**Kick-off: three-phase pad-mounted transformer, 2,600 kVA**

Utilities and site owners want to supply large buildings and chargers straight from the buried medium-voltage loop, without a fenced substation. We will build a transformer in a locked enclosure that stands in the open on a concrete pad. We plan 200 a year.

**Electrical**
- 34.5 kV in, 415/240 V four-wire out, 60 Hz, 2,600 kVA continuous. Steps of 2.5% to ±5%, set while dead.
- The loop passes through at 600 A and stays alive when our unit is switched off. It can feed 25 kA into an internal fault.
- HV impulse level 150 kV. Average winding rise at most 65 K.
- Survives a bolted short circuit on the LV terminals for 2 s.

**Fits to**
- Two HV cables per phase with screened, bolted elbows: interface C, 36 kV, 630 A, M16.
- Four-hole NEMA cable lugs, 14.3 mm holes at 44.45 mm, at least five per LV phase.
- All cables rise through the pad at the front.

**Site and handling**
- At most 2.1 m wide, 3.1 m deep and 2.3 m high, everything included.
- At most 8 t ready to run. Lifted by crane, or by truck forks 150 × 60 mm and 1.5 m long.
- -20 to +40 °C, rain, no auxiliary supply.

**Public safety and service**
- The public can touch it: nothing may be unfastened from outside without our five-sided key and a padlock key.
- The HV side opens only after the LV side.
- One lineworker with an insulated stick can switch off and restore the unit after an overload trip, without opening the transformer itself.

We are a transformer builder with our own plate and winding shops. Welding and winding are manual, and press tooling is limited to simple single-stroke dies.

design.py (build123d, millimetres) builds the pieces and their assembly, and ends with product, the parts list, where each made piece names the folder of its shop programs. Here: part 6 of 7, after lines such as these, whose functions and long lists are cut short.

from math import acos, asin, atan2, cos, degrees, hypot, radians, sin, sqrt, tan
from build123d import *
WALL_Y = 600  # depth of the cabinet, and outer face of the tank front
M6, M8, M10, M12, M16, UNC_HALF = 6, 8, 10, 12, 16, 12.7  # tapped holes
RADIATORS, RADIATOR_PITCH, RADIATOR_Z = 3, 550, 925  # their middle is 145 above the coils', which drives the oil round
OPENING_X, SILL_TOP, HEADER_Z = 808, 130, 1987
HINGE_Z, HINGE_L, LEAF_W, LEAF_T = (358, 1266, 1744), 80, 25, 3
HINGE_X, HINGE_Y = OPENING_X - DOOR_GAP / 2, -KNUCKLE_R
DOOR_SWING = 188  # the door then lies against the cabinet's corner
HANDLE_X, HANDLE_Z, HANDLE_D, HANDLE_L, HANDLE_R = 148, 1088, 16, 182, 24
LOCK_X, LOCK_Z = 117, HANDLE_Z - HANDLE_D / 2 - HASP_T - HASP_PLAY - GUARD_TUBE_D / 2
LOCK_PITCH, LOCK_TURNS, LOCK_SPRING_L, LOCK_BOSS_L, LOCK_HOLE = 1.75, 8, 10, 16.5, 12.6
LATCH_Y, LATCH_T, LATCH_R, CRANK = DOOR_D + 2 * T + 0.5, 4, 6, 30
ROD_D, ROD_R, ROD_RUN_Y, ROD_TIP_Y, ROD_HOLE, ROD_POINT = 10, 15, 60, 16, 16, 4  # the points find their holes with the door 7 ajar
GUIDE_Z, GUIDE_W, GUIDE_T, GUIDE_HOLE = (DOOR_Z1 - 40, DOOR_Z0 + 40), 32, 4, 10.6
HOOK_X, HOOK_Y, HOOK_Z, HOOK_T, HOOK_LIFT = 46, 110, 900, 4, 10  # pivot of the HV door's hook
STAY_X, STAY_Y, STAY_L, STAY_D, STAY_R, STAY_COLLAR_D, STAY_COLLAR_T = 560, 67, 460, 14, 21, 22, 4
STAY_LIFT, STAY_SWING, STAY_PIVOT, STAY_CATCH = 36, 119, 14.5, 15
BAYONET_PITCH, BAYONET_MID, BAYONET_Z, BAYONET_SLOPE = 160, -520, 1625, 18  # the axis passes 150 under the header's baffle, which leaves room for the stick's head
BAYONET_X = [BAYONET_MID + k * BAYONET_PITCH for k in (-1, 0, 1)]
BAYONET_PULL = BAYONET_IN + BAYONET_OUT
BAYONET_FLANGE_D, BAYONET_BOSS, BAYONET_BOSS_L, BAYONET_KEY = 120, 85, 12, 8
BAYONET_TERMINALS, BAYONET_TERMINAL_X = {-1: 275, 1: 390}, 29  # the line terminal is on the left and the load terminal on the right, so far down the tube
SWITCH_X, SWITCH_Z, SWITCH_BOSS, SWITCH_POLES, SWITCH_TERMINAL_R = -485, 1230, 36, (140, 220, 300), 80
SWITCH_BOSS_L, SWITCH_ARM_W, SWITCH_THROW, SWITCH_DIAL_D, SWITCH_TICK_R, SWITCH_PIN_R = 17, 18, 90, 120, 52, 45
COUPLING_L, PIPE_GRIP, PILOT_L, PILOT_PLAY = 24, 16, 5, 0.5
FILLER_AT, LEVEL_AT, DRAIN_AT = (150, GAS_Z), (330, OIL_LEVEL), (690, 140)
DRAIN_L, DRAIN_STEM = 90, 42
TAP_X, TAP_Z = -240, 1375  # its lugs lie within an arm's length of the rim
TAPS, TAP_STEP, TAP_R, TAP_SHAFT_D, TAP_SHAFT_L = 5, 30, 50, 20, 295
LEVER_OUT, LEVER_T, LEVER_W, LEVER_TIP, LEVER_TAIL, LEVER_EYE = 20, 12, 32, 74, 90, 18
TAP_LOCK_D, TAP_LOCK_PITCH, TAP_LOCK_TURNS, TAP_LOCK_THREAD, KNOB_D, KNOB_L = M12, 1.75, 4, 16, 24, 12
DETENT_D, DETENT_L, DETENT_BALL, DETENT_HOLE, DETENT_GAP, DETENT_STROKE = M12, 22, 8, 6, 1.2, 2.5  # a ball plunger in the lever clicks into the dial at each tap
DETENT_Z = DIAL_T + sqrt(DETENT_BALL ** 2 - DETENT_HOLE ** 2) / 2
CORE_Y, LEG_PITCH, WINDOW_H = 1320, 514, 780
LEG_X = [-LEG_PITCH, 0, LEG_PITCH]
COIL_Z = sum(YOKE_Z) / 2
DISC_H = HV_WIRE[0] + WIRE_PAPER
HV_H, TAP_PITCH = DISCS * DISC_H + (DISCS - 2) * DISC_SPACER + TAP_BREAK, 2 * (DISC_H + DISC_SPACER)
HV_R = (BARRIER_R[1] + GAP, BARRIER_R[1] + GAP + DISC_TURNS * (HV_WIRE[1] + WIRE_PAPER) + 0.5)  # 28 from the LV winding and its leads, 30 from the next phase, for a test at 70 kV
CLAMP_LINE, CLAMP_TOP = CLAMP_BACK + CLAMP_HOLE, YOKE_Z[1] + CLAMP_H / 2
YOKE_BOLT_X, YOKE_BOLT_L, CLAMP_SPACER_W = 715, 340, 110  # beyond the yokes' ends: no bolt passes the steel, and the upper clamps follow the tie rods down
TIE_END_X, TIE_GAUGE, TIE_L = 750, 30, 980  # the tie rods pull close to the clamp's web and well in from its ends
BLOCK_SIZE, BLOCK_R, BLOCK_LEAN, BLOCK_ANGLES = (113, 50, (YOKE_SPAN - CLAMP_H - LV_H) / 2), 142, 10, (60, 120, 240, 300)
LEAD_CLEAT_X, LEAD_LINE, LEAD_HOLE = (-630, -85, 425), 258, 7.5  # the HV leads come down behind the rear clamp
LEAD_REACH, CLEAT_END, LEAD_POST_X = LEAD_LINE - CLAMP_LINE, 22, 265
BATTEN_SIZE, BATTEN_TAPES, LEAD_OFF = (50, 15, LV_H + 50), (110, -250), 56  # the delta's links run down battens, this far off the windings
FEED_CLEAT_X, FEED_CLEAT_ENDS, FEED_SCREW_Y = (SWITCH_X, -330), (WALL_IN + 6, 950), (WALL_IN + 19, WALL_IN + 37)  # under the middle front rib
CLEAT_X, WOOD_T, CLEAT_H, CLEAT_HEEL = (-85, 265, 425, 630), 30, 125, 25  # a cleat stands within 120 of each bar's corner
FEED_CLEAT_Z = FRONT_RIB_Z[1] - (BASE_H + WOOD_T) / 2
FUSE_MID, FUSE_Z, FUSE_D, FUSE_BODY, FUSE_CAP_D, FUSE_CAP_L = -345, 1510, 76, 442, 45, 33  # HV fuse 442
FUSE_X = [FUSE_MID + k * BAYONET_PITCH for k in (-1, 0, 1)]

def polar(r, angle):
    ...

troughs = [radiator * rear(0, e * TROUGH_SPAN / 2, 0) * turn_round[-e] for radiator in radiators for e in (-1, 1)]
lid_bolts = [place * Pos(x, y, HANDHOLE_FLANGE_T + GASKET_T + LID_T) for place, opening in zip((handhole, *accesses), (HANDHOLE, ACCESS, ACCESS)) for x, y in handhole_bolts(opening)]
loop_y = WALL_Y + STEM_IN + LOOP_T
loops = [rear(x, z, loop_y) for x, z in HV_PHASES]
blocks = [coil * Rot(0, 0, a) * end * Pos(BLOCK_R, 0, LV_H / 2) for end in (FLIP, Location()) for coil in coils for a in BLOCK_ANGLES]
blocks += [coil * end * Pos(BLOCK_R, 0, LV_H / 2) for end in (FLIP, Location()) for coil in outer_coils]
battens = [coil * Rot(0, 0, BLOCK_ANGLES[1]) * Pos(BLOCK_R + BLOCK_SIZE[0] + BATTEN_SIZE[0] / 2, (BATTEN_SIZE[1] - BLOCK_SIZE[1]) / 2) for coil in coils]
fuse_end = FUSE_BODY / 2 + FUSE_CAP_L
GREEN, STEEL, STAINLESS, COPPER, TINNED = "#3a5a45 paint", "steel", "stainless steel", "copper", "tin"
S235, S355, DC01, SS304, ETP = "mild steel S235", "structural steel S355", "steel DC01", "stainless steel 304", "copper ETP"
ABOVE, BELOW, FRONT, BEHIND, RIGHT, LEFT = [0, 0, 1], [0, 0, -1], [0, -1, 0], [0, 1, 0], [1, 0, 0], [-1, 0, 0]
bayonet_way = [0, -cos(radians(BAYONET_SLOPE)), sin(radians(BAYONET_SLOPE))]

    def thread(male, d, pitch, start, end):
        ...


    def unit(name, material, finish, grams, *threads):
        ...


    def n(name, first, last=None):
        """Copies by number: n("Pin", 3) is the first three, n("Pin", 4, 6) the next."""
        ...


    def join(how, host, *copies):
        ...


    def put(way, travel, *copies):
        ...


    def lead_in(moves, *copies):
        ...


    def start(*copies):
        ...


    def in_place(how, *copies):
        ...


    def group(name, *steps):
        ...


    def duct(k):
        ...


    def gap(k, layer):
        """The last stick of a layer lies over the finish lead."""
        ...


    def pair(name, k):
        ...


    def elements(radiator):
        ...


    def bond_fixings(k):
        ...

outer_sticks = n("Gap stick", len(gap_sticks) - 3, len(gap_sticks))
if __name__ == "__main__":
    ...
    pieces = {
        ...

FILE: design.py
        "Strap foot bolt": unit("hexagon bolt 1/2-13 UNC x 1 1/2", SS304, STAINLESS, 52, thread(True, UNC_HALF, 1.954, 0, -38.1)),
        **dict.fromkeys(("Link washer", "Strap washer", "Earth washer", "Core earth washer"), unit("conical spring washer DIN 6796 M12", "spring steel", "zinc steel", 12)),
        # screws and nuts without a conical washer, serration or nylon insert are set with oil-proof thread lock, glass-epoxy ones with resin
        **{name: {"bought": standard} for standard, names in {
            "ISO4017 M6x16": ["Switch screw"], "ISO4017 M6x20": ["Gland screw"],
            "ISO4017 M8x16": ["Tab bolt", "Sill bolt", "Fuse bolt"], "ISO4017 M8x20": ["Rail bolt", "Feed bolt"],
            "ISO4017 M8x40": ["Hook bolt"], "ISO4017 M10x25": ["Guard bolt"], "ISO4017 M12x25": ["Bracket bolt"], "ISO4017 M12x30": ["Support bolt", "Core earth bolt"], "ISO4017 M12x35": ["Core stay bolt"],
            "ISO4017 M12x45": ["Bar bolt"], "ISO4017 M12x50": ["Neutral bolt"], "ISO4017 M12x55": ["Link bolt", "Lead cleat bolt"], "ISO4017 M12x150": ["Cleat bolt"],
            "ISO4032 M8": ["Feed nut"], "ISO4032 M12": ["Link nut", "Clamp nut", "Strap nut"], "ISO4032 M16": ["Yoke nut", "Tie nut"],
            "ISO7040 M12": ["Lever nut"], "ISO7040 M16": ["Handle nut"], "ISO7089 M6": ["Gland washer"],
            "ISO7089 M8": ["Rail washer", "Hook washer"], "ISO7089 M10": ["Lid washer"], "ISO7089 M12": ["Cleat washer", "Support washer"],
            f"ROD M16x{YOKE_BOLT_L}": ["Yoke bolt"], f"ROD M16x{TIE_L}": ["Tie rod"],
            "DIN137 M16": ["Handle washer"], "DIN6799 8": ["Tap lock clip"], "DIN6799 9": ["Lock clip"], "ORING 15x3": ["Spindle seal"]}.items() for name in names},
        "Split pin": {**unit("split pin ISO 1234 3.2 x 18", SS304, STAINLESS, 1), "set": True},
        "Stay split pin": {**unit("split pin ISO 1234 3.2 x 22", SS304, STAINLESS, 1), "set": True},
    }

    joins = [
        # MIG seams; those of the tank, and both round the handhole flange, are oil tight; studs are drawn-arc welded, nuts projection welded
        # the cover's seam is laid after the tank is coated, and is painted by brush
        *[j for side in n("Base side", 2) for j in join("weld", side, "Base front-1", "Base rear-1", "Base cross-1", "Tank floor-1")],
        *join("weld", "Base cross-1", "Tank channel-1", *n("Fork tube", 2), "Tank floor-1"),
        *join("weld", "Base rear-1", "Tank channel-1", *n("Fork tube", 2), "Tank floor-1"),
        *join("weld", "Base front-1", *n("Sill nut", 3)),
        *[j for k in (1, 2) for j in join("weld", f"Base side-{k}", *pair("Rail nut", k - 1))],
        *join("weld", "Front post-1", *n("Barrier stud", 4)),
        *join("weld", "Tank floor-1", "Tank front-1", *n("Tank side", 2), "Tank rear-1", *n("Floor pin", 4)),
        *join("weld", "Tank front-1", "HV insert-1", "LV insert-1", *n("Tank side", 2), *n("Front rib", 2), "Middle rib-1", "Front post-1", "Rim cross-1", *n("Rim side", 2), *n("Earth pad", 4),
              "Parking stand-1", "Parking stand-3", "Drip tray-1", *n("Large coupling", 3), *n("Small coupling", 4),
              *n("Wall stud", 10), *n("Support post", 2), *n("Access flange", 2), "Tank cover-1"),
        *join("weld", "HV insert-1", *n("Bushing stud", 18), "Parking stand-2"),
        *join("weld", "LV insert-1", *n("Bushing stud", 19, 34)),
        *[j for k in (1, 2) for j in join("weld", f"Tank side-{k}", "Tank rear-1", f"Rim side-{k}", f"Core bracket-{k}",
                                         *n("Front rib", 2), "Middle rib-1", *n("Side rib", 4 * k - 3, 4 * k), *n("Lug pad", 2 * k - 1, 2 * k))],
        *[j for k in range(1, 9) for j in join("weld", f"Rib cap-{k}", f"Side rib-{k}", f"Rear rib-{(k - 1) % 4 + 1}")],
        *join("weld", "Tank front-1", *n("Side rib", 8)),
        *[j for k in range(RADIATORS) for knee in pair("Radiator knee", k) for j in join("weld", knee, "Tank rear-1", f"Header lid-{2 * k + 1}")],
        *[j for k in range(1, 5) for j in join("weld", f"Lifting lug-{k}", f"Lug pad-{k}", f"Rim side-{(k + 1) // 2}")],
        *join("weld", "Tank rear-1", *n("Rear rib", 4), *n("Header pad", len(troughs))),
        *join("weld", "Rim cross-2", "Tank rear-1", *n("Rim side", 2)),
        *join("weld", "Tank cover-1", *n("Rim side", 2), "Rim cross-2", *n("Tank channel", 2, 3), *n("Cover eye", 4), *n("Guard hook", 2), "Handhole flange-1", "Cover coupling-1"),
        *join("weld", "Handhole guard-1", "Guard bar-1"),
        *join("glue", "Tank front-1", "Nameplate-1"),
        *[j for k in range(1, 7) for j in join("overmould", f"HV bushing-{k}", f"HV stem-{k}", f"HV screen-{k}")],
        *[[f"LV bushing-{k}", f"LV spade-{k}", "overmould"] for k in range(1, 5)],
        *join("weld", "Switch dial-1", *n("Stop pin", 2)),
        *join("weld", "Tap dial-1", *n("Stop pin", 3, 4)),
        *join("press", "Tap spindle-1", "Spindle pin-1"),
        *[[f"LV bushing-{k}", f"Spade seal-{k}", "press"] for k in range(1, 5)],
        *[j for k in (1, 2, 3) for j in join("press", f"Tap deck-{k}", *n("Tap contact", 6 * k - 5, 6 * k))],

        # an element's panels are seam welded round the rim and along the lands, and their necks are TIG welded inside the open headers
        *[j for k in range(1, len(troughs) + 1) for j in join("weld", f"Radiator header-{k}", f"Header lid-{k}", f"Header cap-{k}", f"Header pad-{k}")
          + join("weld", f"Header lid-{k}", f"Header cap-{k}", f"Header pad-{k}")],
        *[j for k in range(RADIATORS) for near, far in elements(k) for j in [
            *join("weld", near, far, *pair("Radiator header", k)), *join("weld", far, *pair("Radiator header", k), *pair("Radiator strap", k))]],

        # glue on the active part is the core's edge varnish and the paper's baked resin; solder is a silver braze by torch
        *[j for yoke in n("Yoke", 2) for j in join("glue", yoke, *n("Outer leg", 2), "Centre leg-1")],
        *join("glue", "Yoke-1", *n("Yoke pad", 3)),
        *[j for k in (0, 1) for j in join("glue", f"Yoke-{k + 1}", *n("Yoke band", 4 * k + 1, 4 * k + 4), *pair("Clamp liner", k))],
        *[[f"Tie sleeve-{k + 1}", f"Lower clamp-{k // 4 + 1}", "rests"] for k in range(8)],
        *[j for k in (1, 2) for j in join("weld", f"Lower clamp-{k}", *n("Core foot", 2 * k - 1, 2 * k)) + join("weld", f"Upper clamp-{k}", *n("Lifting eye", 2 * k - 1, 2 * k))],
        *[j for k in (1, 2, 3) for j in [
            *join("glue", f"LV winding-{k}", f"Core tube-{k}", *pair("Edge strip", k - 1), *duct(k), *gap(k, 0)[:-1]),
            *join("weld", f"LV winding-{k}", f"Start lead-{k}", f"Finish lead-{k}"),
            *join("glue", f"Coil barrier-{k}", *gap(k, 0), *gap(k, 1)),
            *join("glue", f"HV winding-{k}", *gap(k, 1), *n("End ring", 2 * k - 1, 2 * k)),
            [f"X{k} bar-1", f"Finish lead-{k}", "solder"], ["Neutral bar-1", f"Start lead-{k}", "solder"]]],
        *[[stick, f"HV winding-{k}", "glue"] for stick, k in zip(outer_sticks[::2], (1, 3))],
        *[[stick, f"Phase barrier-{k}", "glue"] for stick, k in zip(outer_sticks, (1, 1, 2, 2))],
        *[[block, f"{ring}-{2 * k + end + 1}", "glue"] for ring in ("Edge strip", "End ring") for end in (0, 1) for k in range(3)
          for block in n("Coil block", 12 * end + 4 * k + 1, 12 * end + 4 * k + 4)],
        *[[block, f"{ring}-{k}", "glue"] for ring in ("Edge strip", "End ring") for block, k in zip(n("Coil block", 25, 28), (1, 5, 2, 6))],
        *[j for k in (1, 2) for j in [
            *join("glue", f"Yoke-{k}", *pair("Yoke shield", k - 1)), [f"Yoke shield-{k}", f"Window block-{k}", "glue"],
            *join("glue", f"Wedge block-{k}", f"End ring-{2 * k}", f"End ring-{2 * k + 2}", *pair("Coil wedge", k - 1))]],
        *[j for k in (1, 2, 3) for j in join("glue", f"Lead batten-{k}", f"Coil block-{4 * k - 2}", f"Coil block-{4 * k + 10}")],
        *join("glue", "Bus brace-1", *n("Bus cleat", 2, 4)),
        *join("solder", "Neutral link-1", "Neutral bar-1", "Neutral drop-1"),
        *[[cap, fuse, "clamp"] for cap, fuse in zip(n("Fuse cap", 6), 2 * n("Backup fuse", 3))],  # the saddle is the clamp's other half

        *[j for k in (1, 2) for j in join("weld", f"Side wall-{k}", "Header-1", "Sill-1", *n("Wall rail", 2 * k - 1, 2 * k), *n("Frame leaf", 3 * k - 2, 3 * k),
                                         f"Bond stud-{k + 2}", f"Bond stud-{k + 6}")],
        *[j for k, host in enumerate(("Sill-1", "Header-1"), 1) for j in join("weld", host, f"Barrier tab-{k}", f"HV baffle-{k}", f"LV baffle-{k}")],
        *[[f"Barrier tab-{k}", f"Tab nut-{k}", "weld"] for k in (1, 2)],
        *join("weld", "Barrier-1", "Hook nut-1", "Hook seat-1"),
        *[[f"Door stay-{k}", f"Stay collar-{k}", "weld"] for k in (1, 2)],
        *[[f"Hinge pin-{k}", f"Frame leaf-{k}", "stake"] for k in range(1, 7)],
        *join("weld", "Roof-1", *n("Roof stud", 6)),
        *join("weld", "LV door-1", *n("Door stiffener", 2), *n("Door leaf", 3), "Handle bush-1", "Guard tube-1", *n("Rod guide", 2), *n("Latch stop", 2), "Lock seat-1"),
        *join("weld", "HV door-1", *n("Door stiffener", 3, 4), *n("Door leaf", 4, 6)),
        *[j for k in (1, 2) for j in join("weld", f"Door stiffener-{2 * k}", f"Bond stud-{k}", f"Bond stud-{k + 4}")],
        *join("glue", "HV door-1", "Label-1"),
        *join("weld", "Handle-1", "Handle collar-1", "Padlock lug-1"),
        *join("weld", "Latch plate-1", "Latch hub-1", "Lock boss-1"),
    ]

    bodies = {
        "frame": ["Base front-1"],
        "LV door": ["LV door-1", *n("Door stiffener", 2), *n("Door leaf", 3), "Handle bush-1", "Guard tube-1", *n("Rod guide", 2), *n("Latch stop", 2), "Lock seat-1", "Lock spring-1",
                    "Handle washer-1", *bond_fixings(1)],
        "HV door": ["HV door-1", *n("Door stiffener", 3, 4), *n("Door leaf", 4, 6), "Label-1", *bond_fixings(2)],
        "HV hook": ["Door hook-1"],
        "lock bolt": ["Lock bolt-1", "Lock clip-1"],
        "handle": ["Handle-1", "Handle collar-1", "Padlock lug-1", "Latch plate-1", "Latch hub-1", "Lock boss-1", "Handle nut-1"],
        "upper rod": ["Upper rod-1", "Split pin-1"],
        "lower rod": ["Lower rod-1", "Split pin-2"],
        "LV stay": ["Door stay-1", "Stay collar-1", "Stay split pin-1"],
        "HV stay": ["Door stay-2", "Stay collar-2", "Stay split pin-2"],
        "switch": ["Switch rotor-1", "Switch handle-1", "Switch screw-1"],
        "tap changer": ["Tap spindle-1", *n("Spindle seal", 2), "Tap lever-1", "Lever nut-1", "Tap shaft-1", "Spindle pin-1", *n("Tap rotor", 3), *n("Rotor bolt", 3),
                        *n("Rotor nut", 3), *n("Tap shoe", 3), *n("Shoe spring", 3), "Detent body-1"],
        "tap detent": ["Detent ball-1"],
        "tap lock": ["Tap lock screw-1", "Tap lock clip-1"],
        **{f"bayonet {k}": [f"Bayonet holder-{k}"] for k in (1, 2, 3)},
        "drain": ["Drain lever-1"],
    }

    unbolted = {"lock bolt": 360 * LOCK_TURNS}
    unlatched = {**unbolted, "handle": 90}
    lv_open = {**unlatched, "LV door": 90}
    unhooked = {**lv_open, "HV hook": HOOK_LIFT}
    both_open = {**unhooked, "HV door": 90}
    tap_free = {"tap lock": 360 * TAP_LOCK_TURNS}
    joints = [
        {"name": "LV door", "type": "hinge", "on": "frame", "moves": "LV door", "at": [HINGE_X, HINGE_Y, HINGE_Z[1]], "axis": ABOVE, "range": [0, DOOR_SWING], "after": unlatched},
        {"name": "HV door", "type": "hinge", "on": "frame", "moves": "HV door", "at": [-HINGE_X, HINGE_Y, HINGE_Z[1]], "axis": BELOW, "range": [0, DOOR_SWING], "after": unhooked},
        {"name": "HV hook", "type": "hinge", "on": "frame", "moves": "HV hook", "at": [HOOK_X, HOOK_Y, HOOK_Z], "axis": LEFT, "range": [0, HOOK_LIFT], "after": lv_open},
        {"name": "lock bolt", "type": "screw", "on": "LV door", "moves": "lock bolt", "at": [LOCK_X, 0, LOCK_Z], "axis": FRONT, "pitch": LOCK_PITCH, "range": [0, unbolted["lock bolt"]]},
        {"name": "handle", "type": "hinge", "on": "LV door", "moves": "handle", "at": [HANDLE_X, LATCH_Y / 2, HANDLE_Z], "axis": BEHIND, "range": [0, 90], "after": unbolted,
         "holds_by": ["Handle washer-1", "Latch plate-1"]},
        {"name": "upper rod", "type": "hinge", "on": "handle", "moves": "upper rod", "at": [HANDLE_X, LATCH_Y + LATCH_T / 2, HANDLE_Z + CRANK], "axis": BEHIND},
        {"name": "lower rod", "type": "hinge", "on": "handle", "moves": "lower rod", "at": [HANDLE_X, LATCH_Y + LATCH_T / 2, HANDLE_Z - CRANK], "axis": BEHIND},
        *[{"name": name, "type": "turn-slide", "on": "frame", "moves": name, "at": [s * STAY_X, STAY_Y, SILL_TOP], "axis": ABOVE,
           "range": {"slide": [0, STAY_LIFT], "turn": sorted([0, s * STAY_SWING])}, "after": {**both_open, f"{name}.slide": STAY_LIFT}, "holds_by": "hand"}
          for name, s in (("LV stay", 1), ("HV stay", -1))],
        {"name": "switch", "type": "hinge", "on": "frame", "moves": "switch", "at": [SWITCH_X, WALL_Y, SWITCH_Z], "axis": FRONT, "range": [0, SWITCH_THROW],
         "holds_by": ["Switch body-1", "Switch rotor-1"]},
        {"name": "tap changer", "type": "hinge", "on": "frame", "moves": "tap changer", "at": [TAP_X, WALL_Y, TAP_Z], "axis": BEHIND, "range": [-2 * TAP_STEP, 2 * TAP_STEP],
         "after": tap_free, "holds_by": ["Tap lock screw-1", "Tap dial-1"]},
        {"name": "tap lock", "type": "screw", "on": "tap changer", "moves": "tap lock", "at": [TAP_X, WALL_Y - LEVER_OUT, TAP_Z + TAP_R], "axis": FRONT, "pitch": TAP_LOCK_PITCH,
         "range": [0, tap_free["tap lock"]]},
        {"name": "tap detent", "type": "slide", "on": "tap changer", "moves": "tap detent", "at": [TAP_X, WALL_Y - DETENT_Z, TAP_Z - TAP_R], "axis": FRONT, "range": [0, DETENT_STROKE]},
        # a holder is unlatched by its quarter turn before it can be pulled; latch and seal are inside the unit
        *[{"name": f"bayonet {k}", "type": "turn-slide", "on": "frame", "moves": f"bayonet {k}", "at": [x, WALL_Y, BAYONET_Z], "axis": bayonet_way,
           "range": {"slide": [0, BAYONET_PULL], "turn": [0, 90]}, "after": both_open, "comes_out": True, "holds_by": "hand"} for k, x in enumerate(BAYONET_X, 1)],
        {"name": "drain", "type": "hinge", "on": "frame", "moves": "drain", "at": [DRAIN_AT[0], WALL_Y - COUPLING_L - DRAIN_STEM, DRAIN_AT[1]], "axis": ABOVE, "range": [0, 90]},
    ]

    def radiator_steps(k):
        """Each element is leak tested and stood in the lower header; the lids close the headers once all necks are welded and tested."""
        lower, upper = pair("Radiator header", k)
        steps = [step for near, far in elements(k) for step in (
            group(f"element of {near}", start(near), put(BEHIND, 20, far)), put(ABOVE, 20, f"@element of {near}"))]
        plates = [put(way, 20, plate) for way, plate in zip((RIGHT, LEFT, BELOW, ABOVE), pair("Radiator strap", k) + pair("Header lid", k))]
        return [group(f"radiator {k + 1}", start(lower), *steps, put(ABOVE, 20, upper), *plates, put(BEHIND, 20, *pair("Header cap", k))),
                put(BEHIND, 200, f"@radiator {k + 1}"), put(BEHIND, 1100, *pair("Radiator knee", k))]

    def coil_steps(k):
        return group(f"coil {k}", start(f"Core tube-{k}"), put(FRONT, 200, f"Start lead-{k}"), in_place("wound", f"LV winding-{k}"), in_place("wound", *pair("Edge strip", k - 1)),
                     put(BELOW, 750, *duct(k)), put(FRONT, 200, f"Finish lead-{k}"), put(BELOW, 750, *gap(k, 0)),
                     in_place("wound", f"Coil barrier-{k}"), put(BELOW, 750, *gap(k, 1)),
                     put(BELOW, 750, f"End ring-{2 * k}"), in_place("wound", f"HV winding-{k}"), put(BELOW, 100, f"End ring-{2 * k - 1}"))

    def spacer_steps(k):
        return [put(ABOVE, 400, *pair("Clamp spacer", k)), put(FRONT, 600, *pair("Yoke bolt", k))]

    def yoke_steps(k):
        """The lower (0) or upper (1) yoke is cramped and banded, and then its bolts are tightened on the spacers."""
        return [in_place("wound", *n("Yoke band", 4 * k + 1, 4 * k + 4)),
                *[put(way, 200, *pair(name, k + first)) for name in ("Yoke washer", "Yoke nut") for way, first in ((FRONT, 0), (BEHIND, 2))]]

    def lead_tie_steps(*phases):
        """The rear nut is held behind the start lead, and the rod is screwed into it."""
        return [lead_in([(LEFT, 90), (FRONT, 14), (ABOVE, 400)], *[f"Lead spacer-{k}" for k in phases]), lead_in([(BEHIND, 5), (ABOVE, 400)], *[f"Lead nut-{k + 3}" for k in phases]),
                *[put(FRONT, 400, *[f"{name}-{k}" for k in phases]) for name in ("Lead rod", "Lead nut")]]

    def tie_nut_steps(k, way):
        return [lead_in([(way, 35), (side, 200)], *n(name, first + 8 * k, first + 8 * k + 3)) for name in ("Tie washer", "Tie nut") for side, first in ((FRONT, 1), (BEHIND, 5))]

    def in_tank(way, travel, *copies):
        return lead_in([(way, travel), (BEHIND, 250), (ABOVE, 1500)], *copies)

    def from_below(way, travel, *copies):
        return lead_in([(way, travel), (BEHIND, 100), (BELOW, 1300)], *copies)

    def deck_steps(k):
        six = (6 * k - 5, 6 * k)
        return [group(f"deck {k}", start(f"Tap deck-{k}"), put(FRONT, 40, *n("Tap contact", *six))),
                put(BEHIND, 300, f"Tap rotor-{k}"), put(RIGHT, 150, f"Rotor bolt-{k}"), put(LEFT, 150, f"Rotor nut-{k}"), put(BEHIND, 300, f"Shoe spring-{k}"),
                put(BEHIND, 300, f"Tap shoe-{k}"), put(BEHIND, 300, *n("Standoff", 4 * k - 3, 4 * k)), put(BEHIND, 300, f"@deck {k}")]

    def rod_step(name, z, s):
        """The tip goes through its guide first, then the hook swings into the latch plate."""
        tilt, travel = 2.8, 85
        return {"put": [name], "turn": {"at": [HANDLE_X, ROD_TIP_Y, z], "axis": RIGHT, "angle": s * tilt}, "path": [[0, travel * tan(radians(tilt)), -s * travel], [0, 70, 0]]}

    def hang(door, s):
        """A door is offered up standing open."""
        return {"put": [door], "turn": {"at": [s * HINGE_X, HINGE_Y, 0], "axis": ABOVE, "angle": s * 90}, "path": [[-s * 30, -30, 0], [0, -150, 0]]}

    order = [
        # base and tank
        start("Base cross-1"),
        *[step for k, way in ((1, RIGHT), (2, LEFT)) for step in (
            group(f"base side {k}", start(f"Base side-{k}"), put([-v for v in way], 60, *pair("Rail nut", k - 1))), put(way, 100, f"@base side {k}"))],
        group("base front", start("Base front-1"), put(BEHIND, 60, *n("Sill nut", 3))), put(FRONT, 100, "@base front"),
        put(ABOVE, 150, *n("Fork tube", 2)), put(BEHIND, 100, "Base rear-1"),
        put(ABOVE, 150, "Tank channel-1"), put(ABOVE, 100, "Tank floor-1"), put(ABOVE, 100, *n("Floor pin", 4)),
        group("front plate", start("Tank front-1"), put(FRONT, 50, "HV insert-1", "LV insert-1", *n("Access flange", 2)), put(FRONT, 80, *n("Large coupling", 3), *n("Small coupling", 4)),
              put(FRONT, 80, *n("Bushing stud", 34), *n("Wall stud", 10)),
              put(FRONT, 100, *n("Earth pad", 4), *n("Parking stand", 3), "Drip tray-1", *n("Support post", 2)),
              group("post", start("Front post-1"), put(LEFT, 30, *n("Barrier stud", 4))), put(FRONT, 400, "@post"),
              put(BEHIND, 100, *n("Front rib", 2), "Middle rib-1", "Rim cross-1")),
        put(ABOVE, 200, "@front plate"), put(ABOVE, 2100, *n("Tank side", 2)),
        group("rear plate", start("Tank rear-1"), put(BEHIND, 50, *n("Header pad", len(troughs)))), put(BEHIND, 100, "@rear plate"),
        put(ABOVE, 800, *n("Core bracket", 2)),
        *[put(way, 150, *n("Side rib", 4 * k + 1, 4 * k + 4), *pair("Lug pad", k)) for k, way in enumerate((RIGHT, LEFT))], put(BEHIND, 100, *n("Rib cap", 8)),
        put(BEHIND, 150, *n("Rear rib", 4)),
        put(ABOVE, 200, *n("Rim side", 2)), put(ABOVE, 200, "Rim cross-2"), put(RIGHT, 150, *n("Lifting lug", 2)), put(LEFT, 150, *n("Lifting lug", 3, 4)),
        *[step for k in range(RADIATORS) for step in radiator_steps(k)],

        # cleats, tap changer, switch, bushings and bayonets, in the empty tank
        in_tank(BELOW, 10, *n("Feed cleat", 2)), lead_in([(BELOW, 50), (BEHIND, 400), (ABOVE, 1500)], *n("Feed cleat screw", 4)),
        group("tap changer", start("Tap gland-1"), put(BEHIND, 30, "Tap base-1"), put(BEHIND, 30, *n("Gland washer", 4)), put(BEHIND, 40, *n("Gland screw", 4)),
              put(FRONT, 100, *n("Standoff screw", 4)),
              group("spindle", start("Tap spindle-1"), put(BEHIND, 50, "Tap shaft-1"), put(RIGHT, 50, "Spindle pin-1"), put(FRONT, 80, *n("Spindle seal", 2))),
              put(BEHIND, 120, "@spindle"), *[step for k in (1, 2, 3) for step in deck_steps(k)], put(BEHIND, 60, *n("Deck nut", 4)), put(FRONT, 80, "Switch gasket-2")),
        in_tank(BEHIND, 150, "@tap changer"), group("dial", start("Tap dial-1"), put(FRONT, 40, *n("Stop pin", 3, 4))), put(FRONT, 650, "@dial"), put(FRONT, 650, "Switch nut-2"),
        group("lever", start("Tap lever-1"), put(FRONT, 40, "Tap lock screw-1"), put(LEFT, 40, "Tap lock clip-1")), put(FRONT, 650, "@lever"), put(FRONT, 650, "Lever nut-1"),
        put(FRONT, 650, "Detent body-1", "Detent ball-1"),
        group("switch", start("Switch body-1", "Switch rotor-1"), put(FRONT, 80, "Switch gasket-1")), in_tank(BEHIND, 150, "@switch"),
        group("switch dial", start("Switch dial-1"), put(FRONT, 40, *n("Stop pin", 2))), put(FRONT, 650, "@switch dial"),
        put(FRONT, 650, "Switch nut-1"), put(FRONT, 650, "Switch handle-1"), put(FRONT, 650, "Switch screw-1"),
        *[step for side, inserts, count in (("HV", ("stem", "screen"), 6), ("LV", ("spade",), 4)) for k in range(1, count + 1) for step in (
            group(f"{side} bushing {k}", start(*[f"{side} {insert}-{k}" for insert in inserts]), in_place("poured", f"{side} bushing-{k}"), put(BEHIND, 200, f"{side} gasket-{k}")),
            put(FRONT, 800, f"@{side} bushing {k}"))],
        put(FRONT, 650, *n("HV clamp", 6), *n("LV clamp", 4)), put(FRONT, 650, *n("Bushing nut", 34)),
        in_tank(BEHIND, 120, *n("Spade seal", 4)),
        put(FRONT, 300, "Spade support-1"), put(FRONT, 300, *n("Support washer", 2)), put(FRONT, 300, *n("Support bolt", 2)),
        *[step for k in (1, 2, 3) for step in (
            group(f"loop link {k}", start(f"Loop link-{k}"), put(FRONT, 40, f"Feed bolt-{k}")), in_tank(BEHIND, 60, f"@loop link {k}"))],
        in_tank(BEHIND, 60, *n("Stem washer", 6), *n("Feed washer", 3)), in_tank(BEHIND, 60, *n("Stem nut", 6), *n("Feed nut", 3)),
        *[step for k in (1, 2, 3) for step in (
            group(f"bayonet {k}", start(f"Bayonet housing-{k}", f"Bayonet holder-{k}"), lead_in([(FRONT, 25), (bayonet_way, 350)], f"Bayonet gasket-{k}")),
            lead_in([(BEHIND, 30), (BELOW, 3), (BEHIND, 22), (bayonet_way, -260), (BEHIND, 30), (ABOVE, 700)], f"@bayonet {k}"))],
        lead_in([(FRONT, BAYONET_BOSS_L + 0.5), (bayonet_way, 800)], *n("Bayonet nut", 3)),

        # active part
        group("active part",
              start("Yoke-1"), put(BELOW, 50, *n("Yoke pad", 3)), put(FRONT, 50, "Clamp liner-1"), put(BEHIND, 50, "Clamp liner-2"),
              *[step for k, way in ((1, FRONT), (2, BEHIND)) for step in (
                  group(f"lower clamp {k}", start(f"Lower clamp-{k}"), put(BELOW, 50, *n("Core foot", 2 * k - 1, 2 * k))), put(way, 100, f"@lower clamp {k}"))],
              *spacer_steps(0), *yoke_steps(0), put(ABOVE, 400, *n("Outer leg", 2), "Centre leg-1"), put(ABOVE, 1200, *n("Coil block", 12), *n("Coil block", 25, 26)),
              put(ABOVE, 1200, *n("Yoke shield", 2)), put(ABOVE, 1200, *n("Window block", 2)),
              *[step for k in (1, 2, 3) for step in (coil_steps(k), put(ABOVE, 1200, f"@coil {k}"))],
              *[step for k in (1, 2) for step in (
                  group(f"phase barrier {k}", start(f"Phase barrier-{k}"), put(ABOVE, 750, *outer_sticks[2 * k - 2:2 * k])), put(ABOVE, 1200, f"@phase barrier {k}"))],
              put(ABOVE, 450, *n("Coil block", 13, 24), *n("Coil block", 27, 28)),
              put(ABOVE, 450, *n("Wedge block", 2)), put(ABOVE, 450, *n("Yoke shield", 3, 4)),
              put(ABOVE, 1300, *n("Tie sleeve", 8)), put(ABOVE, 1300, *n("Tie rod", 8)), *tie_nut_steps(0, BELOW),
              put(ABOVE, 400, "Yoke-2"), put(ABOVE, 400, *n("Clamp liner", 3, 4)),
              *[step for k in (1, 2) for step in (
                  group(f"upper clamp {k}", start(f"Upper clamp-{k}"), put(ABOVE, 50, *n("Lifting eye", 2 * k - 1, 2 * k))), put(ABOVE, 400, f"@upper clamp {k}"))],
              *spacer_steps(1), *tie_nut_steps(1, ABOVE),  # the dried coils are pressed first, 50 kN each; then the upper yoke is earthed and gripped, and the wedges are driven
              *[put(ABOVE, 200, f"Core earth {name}-1") for name in ("strip", "washer", "bolt")], lead_in([(BELOW, 25), (BEHIND, 200)], "Clamp nut-13"),
              *yoke_steps(1), put(FRONT, 400, *n("Coil wedge", 4)),
              put(FRONT, 300, "X3 bar-1"), *lead_tie_steps(3), put(FRONT, 300, "X2 bar-1"), put(FRONT, 300, "X1 bar-1"),
              group("neutral", start("Neutral bar-1"), put(FRONT, 50, "Neutral link-1"), put(BELOW, 150, "Neutral drop-1")), put(ABOVE, 350, "@neutral"),
              put(ABOVE, 400, "Lead spacer-4"), *lead_tie_steps(1, 2),
              put(ABOVE, 550, *n("Bus cleat", 4)), put(ABOVE, 150, *n("Cleat washer", 4)), put(ABOVE, 250, *n("Cleat bolt", 4)),
              lead_in([(BELOW, 25), (RIGHT, 40), (FRONT, 45), (ABOVE, 300)], *n("Clamp nut", 5, 8)),
              lead_in([(BELOW, 50), (LEFT, 35), (FRONT, 400)], *n("Comb nut", 9, 12)), lead_in([(RIGHT, 40), (FRONT, 25), (ABOVE, 300)], *n("Comb nut", 13, 16)),
              put(FRONT, 400, *n("Comb rod", 4), *n("Long comb rod", 4)), put(FRONT, 150, *n("Comb nut", 8)), put(ABOVE, 350, "Bus brace-1"),
              put(ABOVE, 150, *n("Lead cleat", 3), "Lead post-1"), put(ABOVE, 200, *n("Cleat washer", 5, 8)), put(ABOVE, 250, *n("Lead cleat bolt", 4)),
              lead_in([(BELOW, 25), (BEHIND, 200)], *n("Clamp nut", 9, 12)), put(BEHIND, 100, *n("Lead batten", 3)),
              put(ABOVE, 200, *n("Fuse saddle", 2)), put(ABOVE, 400, *n("Saddle rod", 4)),
              lead_in([(BELOW, 25), (FRONT, 40), (LEFT, 500)], *n("Saddle nut", 2)), lead_in([(BELOW, 25), (BEHIND, 200)], *n("Saddle nut", 3, 4)),
              put(ABOVE, 60, *n("Saddle nut", 5, 8)), put(ABOVE, 100, *n("Backup fuse", 3)), put(ABOVE, 100, *n("Fuse cap", 6)),
              put(ABOVE, 60, *n("Cap washer", 12)), put(ABOVE, 170, *n("Cap bolt", 12)),
              *[lead_in([(BELOW, 18), (way, 35), (ABOVE, 22), (way, 400)], *n(name, first + k, first + k + 5)) for name, first in (("Cap washer", 13), ("Cap nut", 1)) for way, k in ((FRONT, 0), (BEHIND, 6))],
              *[step for name in ("Fuse washer", "Fuse bolt") for step in (put(FRONT, 300, *n(name, 3)), put(BEHIND, 60, *n(name, 4, 6)))]),
        put(ABOVE, 2100, "@active part"),
        put(ABOVE, 800, *n("Core stay", 2)),
        put(ABOVE, 800, *n("Core stay washer", 4)), put(ABOVE, 800, *n("Core stay bolt", 4)),
        *[lead_in([(way, 50), (ABOVE, 700)], *pair(name, first + k)) for name, first in (("Core stay washer", 2), ("Bracket bolt", 0)) for k, way in enumerate((LEFT, RIGHT))],
        lead_in([(BELOW, 25), (FRONT, 60), (ABOVE, 800)], *n("Clamp nut", 2)), lead_in([(BELOW, 25), (BEHIND, 60), (ABOVE, 800)], *n("Clamp nut", 3, 4)),
        lead_in([(BEHIND, 15), (ABOVE, 900)], *n("Flexible link", 4)),
        lead_in([(RIGHT, 10), (BEHIND, 10), (ABOVE, 900)], *n("Head washer", 32)),
        lead_in([(RIGHT, 56), (BEHIND, 10), (ABOVE, 450), (LEFT, 30), (ABOVE, 450)], *n("Link bolt", 16), *n("Bar bolt", 16)),
        *[lead_in([(LEFT, 45), (BEHIND, 10), (ABOVE, 900)], *n(name, 32)) for name in ("Link washer", "Link nut")],
        *[lead_in([(BEHIND, 25), (way, 10), (ABOVE, 750)], *[f"{name}-{6 * k + i}" for k in range(3) for i in lugs])
          for name in ("Contact washer", "Lug nut") for way, lugs in ((RIGHT, (1, 2, 4)), (LEFT, (3, 5, 6)))],

        # gauges and cover
        lead_in([(FRONT, 170), (ABOVE, 60), (FRONT, 650)], "Thermometer-1"),
        put(FRONT, 850, "Level gauge-1", "Gas valve-1", "Pressure gauge-1", "Relief valve-1"), put(FRONT, 650, "Drain valve-1", "Drain lever-1"),
        group("cover", start("Tank cover-1"), put(BELOW, 80, *n("Tank channel", 2, 3)), put(ABOVE, 50, "Handhole flange-1", "Cover coupling-1", *n("Cover eye", 4), *n("Guard hook", 2))),
        put(ABOVE, 250, "@cover"),
        put(ABOVE, 150, "Handhole gasket-1", "Relief device-1"), put(ABOVE, 150, "Gasket stop-1"), put(ABOVE, 150, "Handhole lid-1"), put(ABOVE, 150, *n("Lid bolt", 20)),
        *[put(FRONT, 650, *n(f"Access {name}", 2)) for name in ("gasket", "stop", "lid")], put(FRONT, 650, *n("Lid bolt", 21, len(lid_bolts))),
        put(FRONT, 650, *n("Pipe plug", 2), *n("Earth bar", 2), "Nameplate-1"), lead_in([(FRONT, 5), (RIGHT, 60), (BELOW, 150), (FRONT, 650)], "Neutral strap-1"),
        put(FRONT, 650, *n("Earth washer", 8)), put(FRONT, 650, *n("Earth bolt", 6), *n("Strap foot bolt", 2)),
        *[lead_in([(RIGHT, 60), (BELOW, 300), (FRONT, 650)], *copies) for copies in (n("Head washer", 33, 36), n("Neutral bolt", 4))],
        *[lead_in([(LEFT, 40), (BELOW, 300), (FRONT, 650)], *n(name, 4)) for name in ("Strap washer", "Strap nut")],
        group("guard", start("Handhole guard-1"), put(FRONT, 30, "Guard bar-1")), lead_in([(BEHIND, 20), (ABOVE, 150)], "@guard"), put(FRONT, 650, *n("Guard bolt", 2)),

        # cabinet
        put(FRONT, 100, *n("Fork cover", 2)), put(FRONT, 100, *n("Fork cover bolt", 8)), lead_in([(BEHIND, 90), (ABOVE, 2200)], *n("Fork cover nut", 8)),
        group("barrier", start("Barrier-1"), put(LEFT, 30, "Hook nut-1"), put(RIGHT, 60, "Hook seat-1")), lead_in([(LEFT, 20), (ABOVE, 2200)], "@barrier"),
        lead_in([(LEFT, 25), (FRONT, 650)], *n("Barrier nut", 4)), put(FRONT, 650, *n("Wall gasket", 2)),
        group("cabinet", start("Sill-1"), put(RIGHT, 200, "Side wall-1"), put(LEFT, 200, "Side wall-2"), put(ABOVE, 150, "Header-1"),
              put(BELOW, 50, "Wall rail-1", "Wall rail-3"), put(ABOVE, 50, "Wall rail-2", "Wall rail-4"),
              put(BEHIND, 600, *n("HV baffle", 2), *n("LV baffle", 2)),
              *[step for k in (1, 2) for step in (group(f"tab {k}", start(f"Barrier tab-{k}"), put(LEFT, 20, f"Tab nut-{k}")), put(BEHIND, 600, f"@tab {k}"))],
              put(FRONT, 50, *n("Frame leaf", 6)), *[lead_in([(way, 60), (BEHIND, 600)], f"Bond stud-{k}", f"Bond stud-{k + 4}") for way, k in ((LEFT, 3), (RIGHT, 4))]),
        put(FRONT, 700, "@cabinet"),
        *[lead_in([(way, 70), (side, 150), (FRONT, 650)], *copies) for side, k in ((LEFT, 0), (RIGHT, 1))
          for way, copies in ((FRONT, n("Wall nut", 5 * k + 1, 5 * k + 5)), (ABOVE, n("Rail washer", 2 * k + 1, 2 * k + 2)), (ABOVE, n("Rail bolt", 2 * k + 1, 2 * k + 2)))],
        lead_in([(ABOVE, 60), (FRONT, 100)], *n("Sill bolt", 3)),
        *[lead_in([(RIGHT, 100), (way, 50), (FRONT, 150)], f"Tab bolt-{k}") for k, way in ((1, ABOVE), (2, BELOW))],
        *[step for k in (1, 2) for step in (
            group(f"stay {k}", start(f"Door stay-{k}"), put(BELOW, 100, f"Stay collar-{k}")), lead_in([(ABOVE, 110), (FRONT, 150)], f"@stay {k}"))],

        lead_in([(RIGHT, 30), (BEHIND, 50), (ABOVE, 2100)], *n("Stay split pin", 2)),
        group("roof", start("Roof-1"), put(BELOW, 60, *n("Roof stud", 6))), put(ABOVE, 100, "@roof"),
        *[lead_in([(BELOW, 120), (side, 150), (FRONT, 650)], *n("Roof nut", k, k + 1)) for side, k in ((LEFT, 1), (RIGHT, 3))],
        lead_in([(BELOW, 30), (BEHIND, 50), (BELOW, 100), (FRONT, 150)], *n("Roof nut", 5, 6)),

        # doors
        group("HV door", start("HV door-1"), put(BEHIND, 60, *n("Door stiffener", 3, 4)), put(BEHIND, 60, "Bond stud-2", "Bond stud-6"), put(FRONT, 50, *n("Door leaf", 4, 6))),
        hang("@HV door", -1), lead_in([(ABOVE, 90), (FRONT, 60)], *n("Hinge pin", 4, 6)),
        lead_in([(ABOVE, 10), (RIGHT, 100), (FRONT, 250)], "Hook spring-1"),
        group("hook", start("Hook bush-1"), put(RIGHT, 20, "Door hook-1")), lead_in([(ABOVE, 12), (BEHIND, 40), (RIGHT, 100), (FRONT, 250)], "@hook"),
        *[lead_in([(RIGHT, 100), (FRONT, 200)], copy) for copy in ("Hook washer-1", "Hook bolt-1")],
        group("LV door", start("LV door-1"), put(BEHIND, 60, *n("Door stiffener", 2), "Handle bush-1", *n("Rod guide", 2), *n("Latch stop", 2), "Lock seat-1"),
              put(BEHIND, 60, "Bond stud-1", "Bond stud-5"), put(FRONT, 50, *n("Door leaf", 3), "Guard tube-1"),
              put(FRONT, 60, "Lock spring-1"), put(FRONT, 90, "Lock bolt-1"), lead_in([(BELOW, 30), (BEHIND, 60)], "Lock clip-1")),
        hang("@LV door", 1), lead_in([(ABOVE, 90), (FRONT, 100)], *n("Hinge pin", 3)),
        *[from_below(way, 80, *copies) for k, way in enumerate((BEHIND, BEHIND, LEFT, RIGHT), 1) for copies in ([f"Bond clip-{k}"], [f"Bond nut-{k}", f"Bond nut-{k + 4}"])],
        from_below(BEHIND, 80, "Handle washer-1"),
        group("latch", start("Latch plate-1"), put(FRONT, 30, "Lock boss-1"), put(BEHIND, 30, "Latch hub-1")), from_below(BEHIND, 80, "@latch"),
        rod_step("Upper rod-1", GUIDE_Z[0], 1), rod_step("Lower rod-1", GUIDE_Z[1], -1), from_below(RIGHT, 50, *n("Split pin", 2)),
        group("handle", start("Handle-1"), put(BEHIND, 90, "Handle collar-1"), put(LEFT, 60, "Padlock lug-1")), put(FRONT, 150, "@handle"), from_below(BEHIND, 50, "Handle nut-1"),
        put(FRONT, 100, "Label-1"),
    ]

    # Supply: the utility's 34.5 kV loop, 43.5 A a phase. Each phase runs from its pair of bushings over loop link, switch, bayonet fuse and backup fuse
    # to a corner of the delta, whose windings and tap leads carry 25.1 A. The LV side, 415 V and 3617 A, is all bars, and its neutral is strapped to earth.
    # No motor, heater or sensor needs a supply. The doors have bonds; serrated nuts on welded studs earth walls, roof and barrier.
    LINE, PHASE = ("16 mm2 brown", 43.5), ("10 mm2 brown", 25.1)

    def end(copy, by, point, way, **more):
        return {"on": copy, "by": by, "at": list(point), "out": list(way), **more}

    def lead(name, after, first, last, via, wire=LINE, holds=None, dressed=True):
        return {"name": name, "after": after, "ends": {"a": first, "b": last}, "holds": holds or {},
                "runs": [{"via": ["a", *via, "b"], "dressed": dressed}], "wires": [[name, "a.1", "b.1", *wire]]}

    def switch_end(k, angle):
        (x, z), (u, w) = polar(SWITCH_TERMINAL_R, angle), polar(1, angle)
        return end("Switch body-1", "screw", (SWITCH_X + x, WALL_Y + SWITCH_POLES[(1, 0, 2)[k]], SWITCH_Z + z), (u, 0, w))

    def bayonet_end(k, side):
        y, z = polar(BAYONET_TERMINALS[side], -BAYONET_SLOPE)
        return end(f"Bayonet housing-{k + 1}", "screw", (BAYONET_X[k] + side * BAYONET_TERMINAL_X, WALL_Y + y, BAYONET_Z + z), (side, 0, 0))

    def winding_end(k, angle, up):
        """The outer turn of the top or the bottom disc."""
        (x, y), (u, v) = polar(HV_R[1], angle), polar(1, angle)
        return end(f"HV winding-{k + 1}", "solder", (LEG_X[k] + x, CORE_Y + y, COIL_Z + up * (HV_H - DISC_H) / 2), (u, v, 0))

    def ahead(terminal, distance, **moved):
        point = dict(zip("xyz", (a + distance * w for a, w in zip(terminal["at"], terminal["out"]))))
        return list({**point, **moved}.values())

    def feed_lead(k):
        """From the middle of its loop link, up through a cleat, to its pole of the switch."""
        way, cleat, hole = ((BELOW, 0, 1), (ABOVE, 0, 0), (BELOW, 1, 1))[k]
        palm = loops[k].position + Vector(way) * 4  # the lug's long palm reaches past the washer
        a, b = end(f"Loop link-{k + 1}", "ring M8", palm, way, row=BEHIND), switch_end(k, 270)
        x, y = FEED_CLEAT_X[cleat], WALL_Y + SWITCH_POLES[hole]
        holds = {"cleat": {"by": f"Feed cleat-{cleat + 1}", "at": [x, y, FEED_CLEAT_Z], "along": ABOVE}}
        leave = ahead(a, 65, y=loop_y + 4)
        over = [[x, y, ahead(b, 90)[2]], ahead(b, 90)] if cleat else []
        return lead(f"H{k + 1} feed", "Feed nut-3", a, b, [0, leave, [x, y, leave[2] + 80 * (way == ABOVE)], "cleat", 0, *over], holds=holds)

    def switched_lead(k):
        """H1 crosses under H2 on the way to its bayonet."""
        a, b = switch_end(k, 90), bayonet_end(k, -1)
        leave, arrive = ((50, 185), (130, 130), (50, 130))[k]
        under_h2 = [] if k else [ahead(a, leave, x=BAYONET_X[0] + 60)]
        return lead(f"H{k + 1} switched", "Bayonet nut-3", a, b, [0, ahead(a, leave), *under_h2, ahead(b, 45, z=ahead(a, arrive)[2]), ahead(b, 45)])

    def fuse_lead(k):
        a, b = bayonet_end(k, 1), end(f"Fuse bolt-{k + 1}", "ring M8", (FUSE_X[k], CORE_Y - fuse_end, FUSE_Z), LEFT, row=FRONT)
        return lead(f"H{k + 1} fused", "Lug nut-18", a, b, [0, ahead(a, 71), ahead(b, 75, y=CORE_Y - fuse_end - 5)])

    def delta_corner(k):
        """From a backup fuse to the start of its winding, and on to the finish of the one before it."""
        fuse = end(f"Fuse bolt-{k + 4}", "ring M8", (FUSE_X[k], CORE_Y + fuse_end, FUSE_Z), (LEFT, BELOW, RIGHT)[k], row=BEHIND)
        first, last, x, y = winding_end(k, 120, 1), winding_end((k - 1) % 3, 60, -1), LEAD_CLEAT_X[k], CORE_Y + LEAD_LINE
        holds = {"cleat": {"by": f"Lead cleat-{k + 1}", "at": [x, y, CLAMP_TOP + WOOD_T / 2], "along": BELOW}}
        across = ([[x, y, FUSE_Z]], [ahead(fuse, 70, y=y), ahead(fuse, 70, x=x, y=y)], ["post", 0, [x, y, FUSE_Z]])[k]
        if k == 2:
            holds["post"] = {"by": "Lead post-1", "at": [LEAD_POST_X, y, FUSE_Z], "along": RIGHT}
        line = [0, *across, "cleat", 0, ahead(first, LEAD_OFF, z=first["at"][2] + 50)]
        along = HV_R[1] + LEAD_OFF - BLOCK_R - BLOCK_SIZE[0] - BATTEN_SIZE[0] / 2
        holds.update({name: {"by": "tape", "on": f"Lead batten-{k + 1}", "at": list((battens[k] * Pos(along, BATTEN_SIZE[1] / 2 + 3.2, z)).position), "along": BELOW}
                      for name, z in zip(("upper", "lower"), BATTEN_TAPES)})
        foot = [ahead(first, LEAD_OFF, z=last["at"][2])]
        if k == 0:  # the link that closes the delta is taped to the corners of the lower coil blocks
            tips = {i: (blocks[i - 1] * Pos(BLOCK_SIZE[0], s * BLOCK_SIZE[1] / 2, 45)).position for i, s in ((1, -1), (6, 1), (5, -1), (10, 1))}
            tapes = {f"tie {i}": {"by": "tape", "on": f"Coil block-{i}", "at": [tip.X, tip.Y + 3.2, tip.Z], "along": RIGHT} for i, tip in tips.items()}
            holds.update(tapes)
            z = tips[1].Z
            foot = [ahead(first, LEAD_OFF, z=z), *[stop for tape in tapes for stop in (tape, 0)], ahead(last, LEAD_OFF, z=z)]
        link = [0, ahead(first, LEAD_OFF), "upper", 0, "lower", 0, *foot, ahead(last, LEAD_OFF)]
        return {"name": f"H{k + 1} corner", "after": "Fuse bolt-6", "ends": {"fuse": fuse, "start": first, "finish": last}, "holds": holds,
                "runs": [{"via": ["fuse", *line, "start"], "dressed": True}, {"via": ["start", *link, "finish"], "dressed": True}],
                "wires": [[f"H{k + 1}", "fuse.1", "start.1", *LINE], [f"H{k + 1}", "start.1", "finish.1", *PHASE]]}
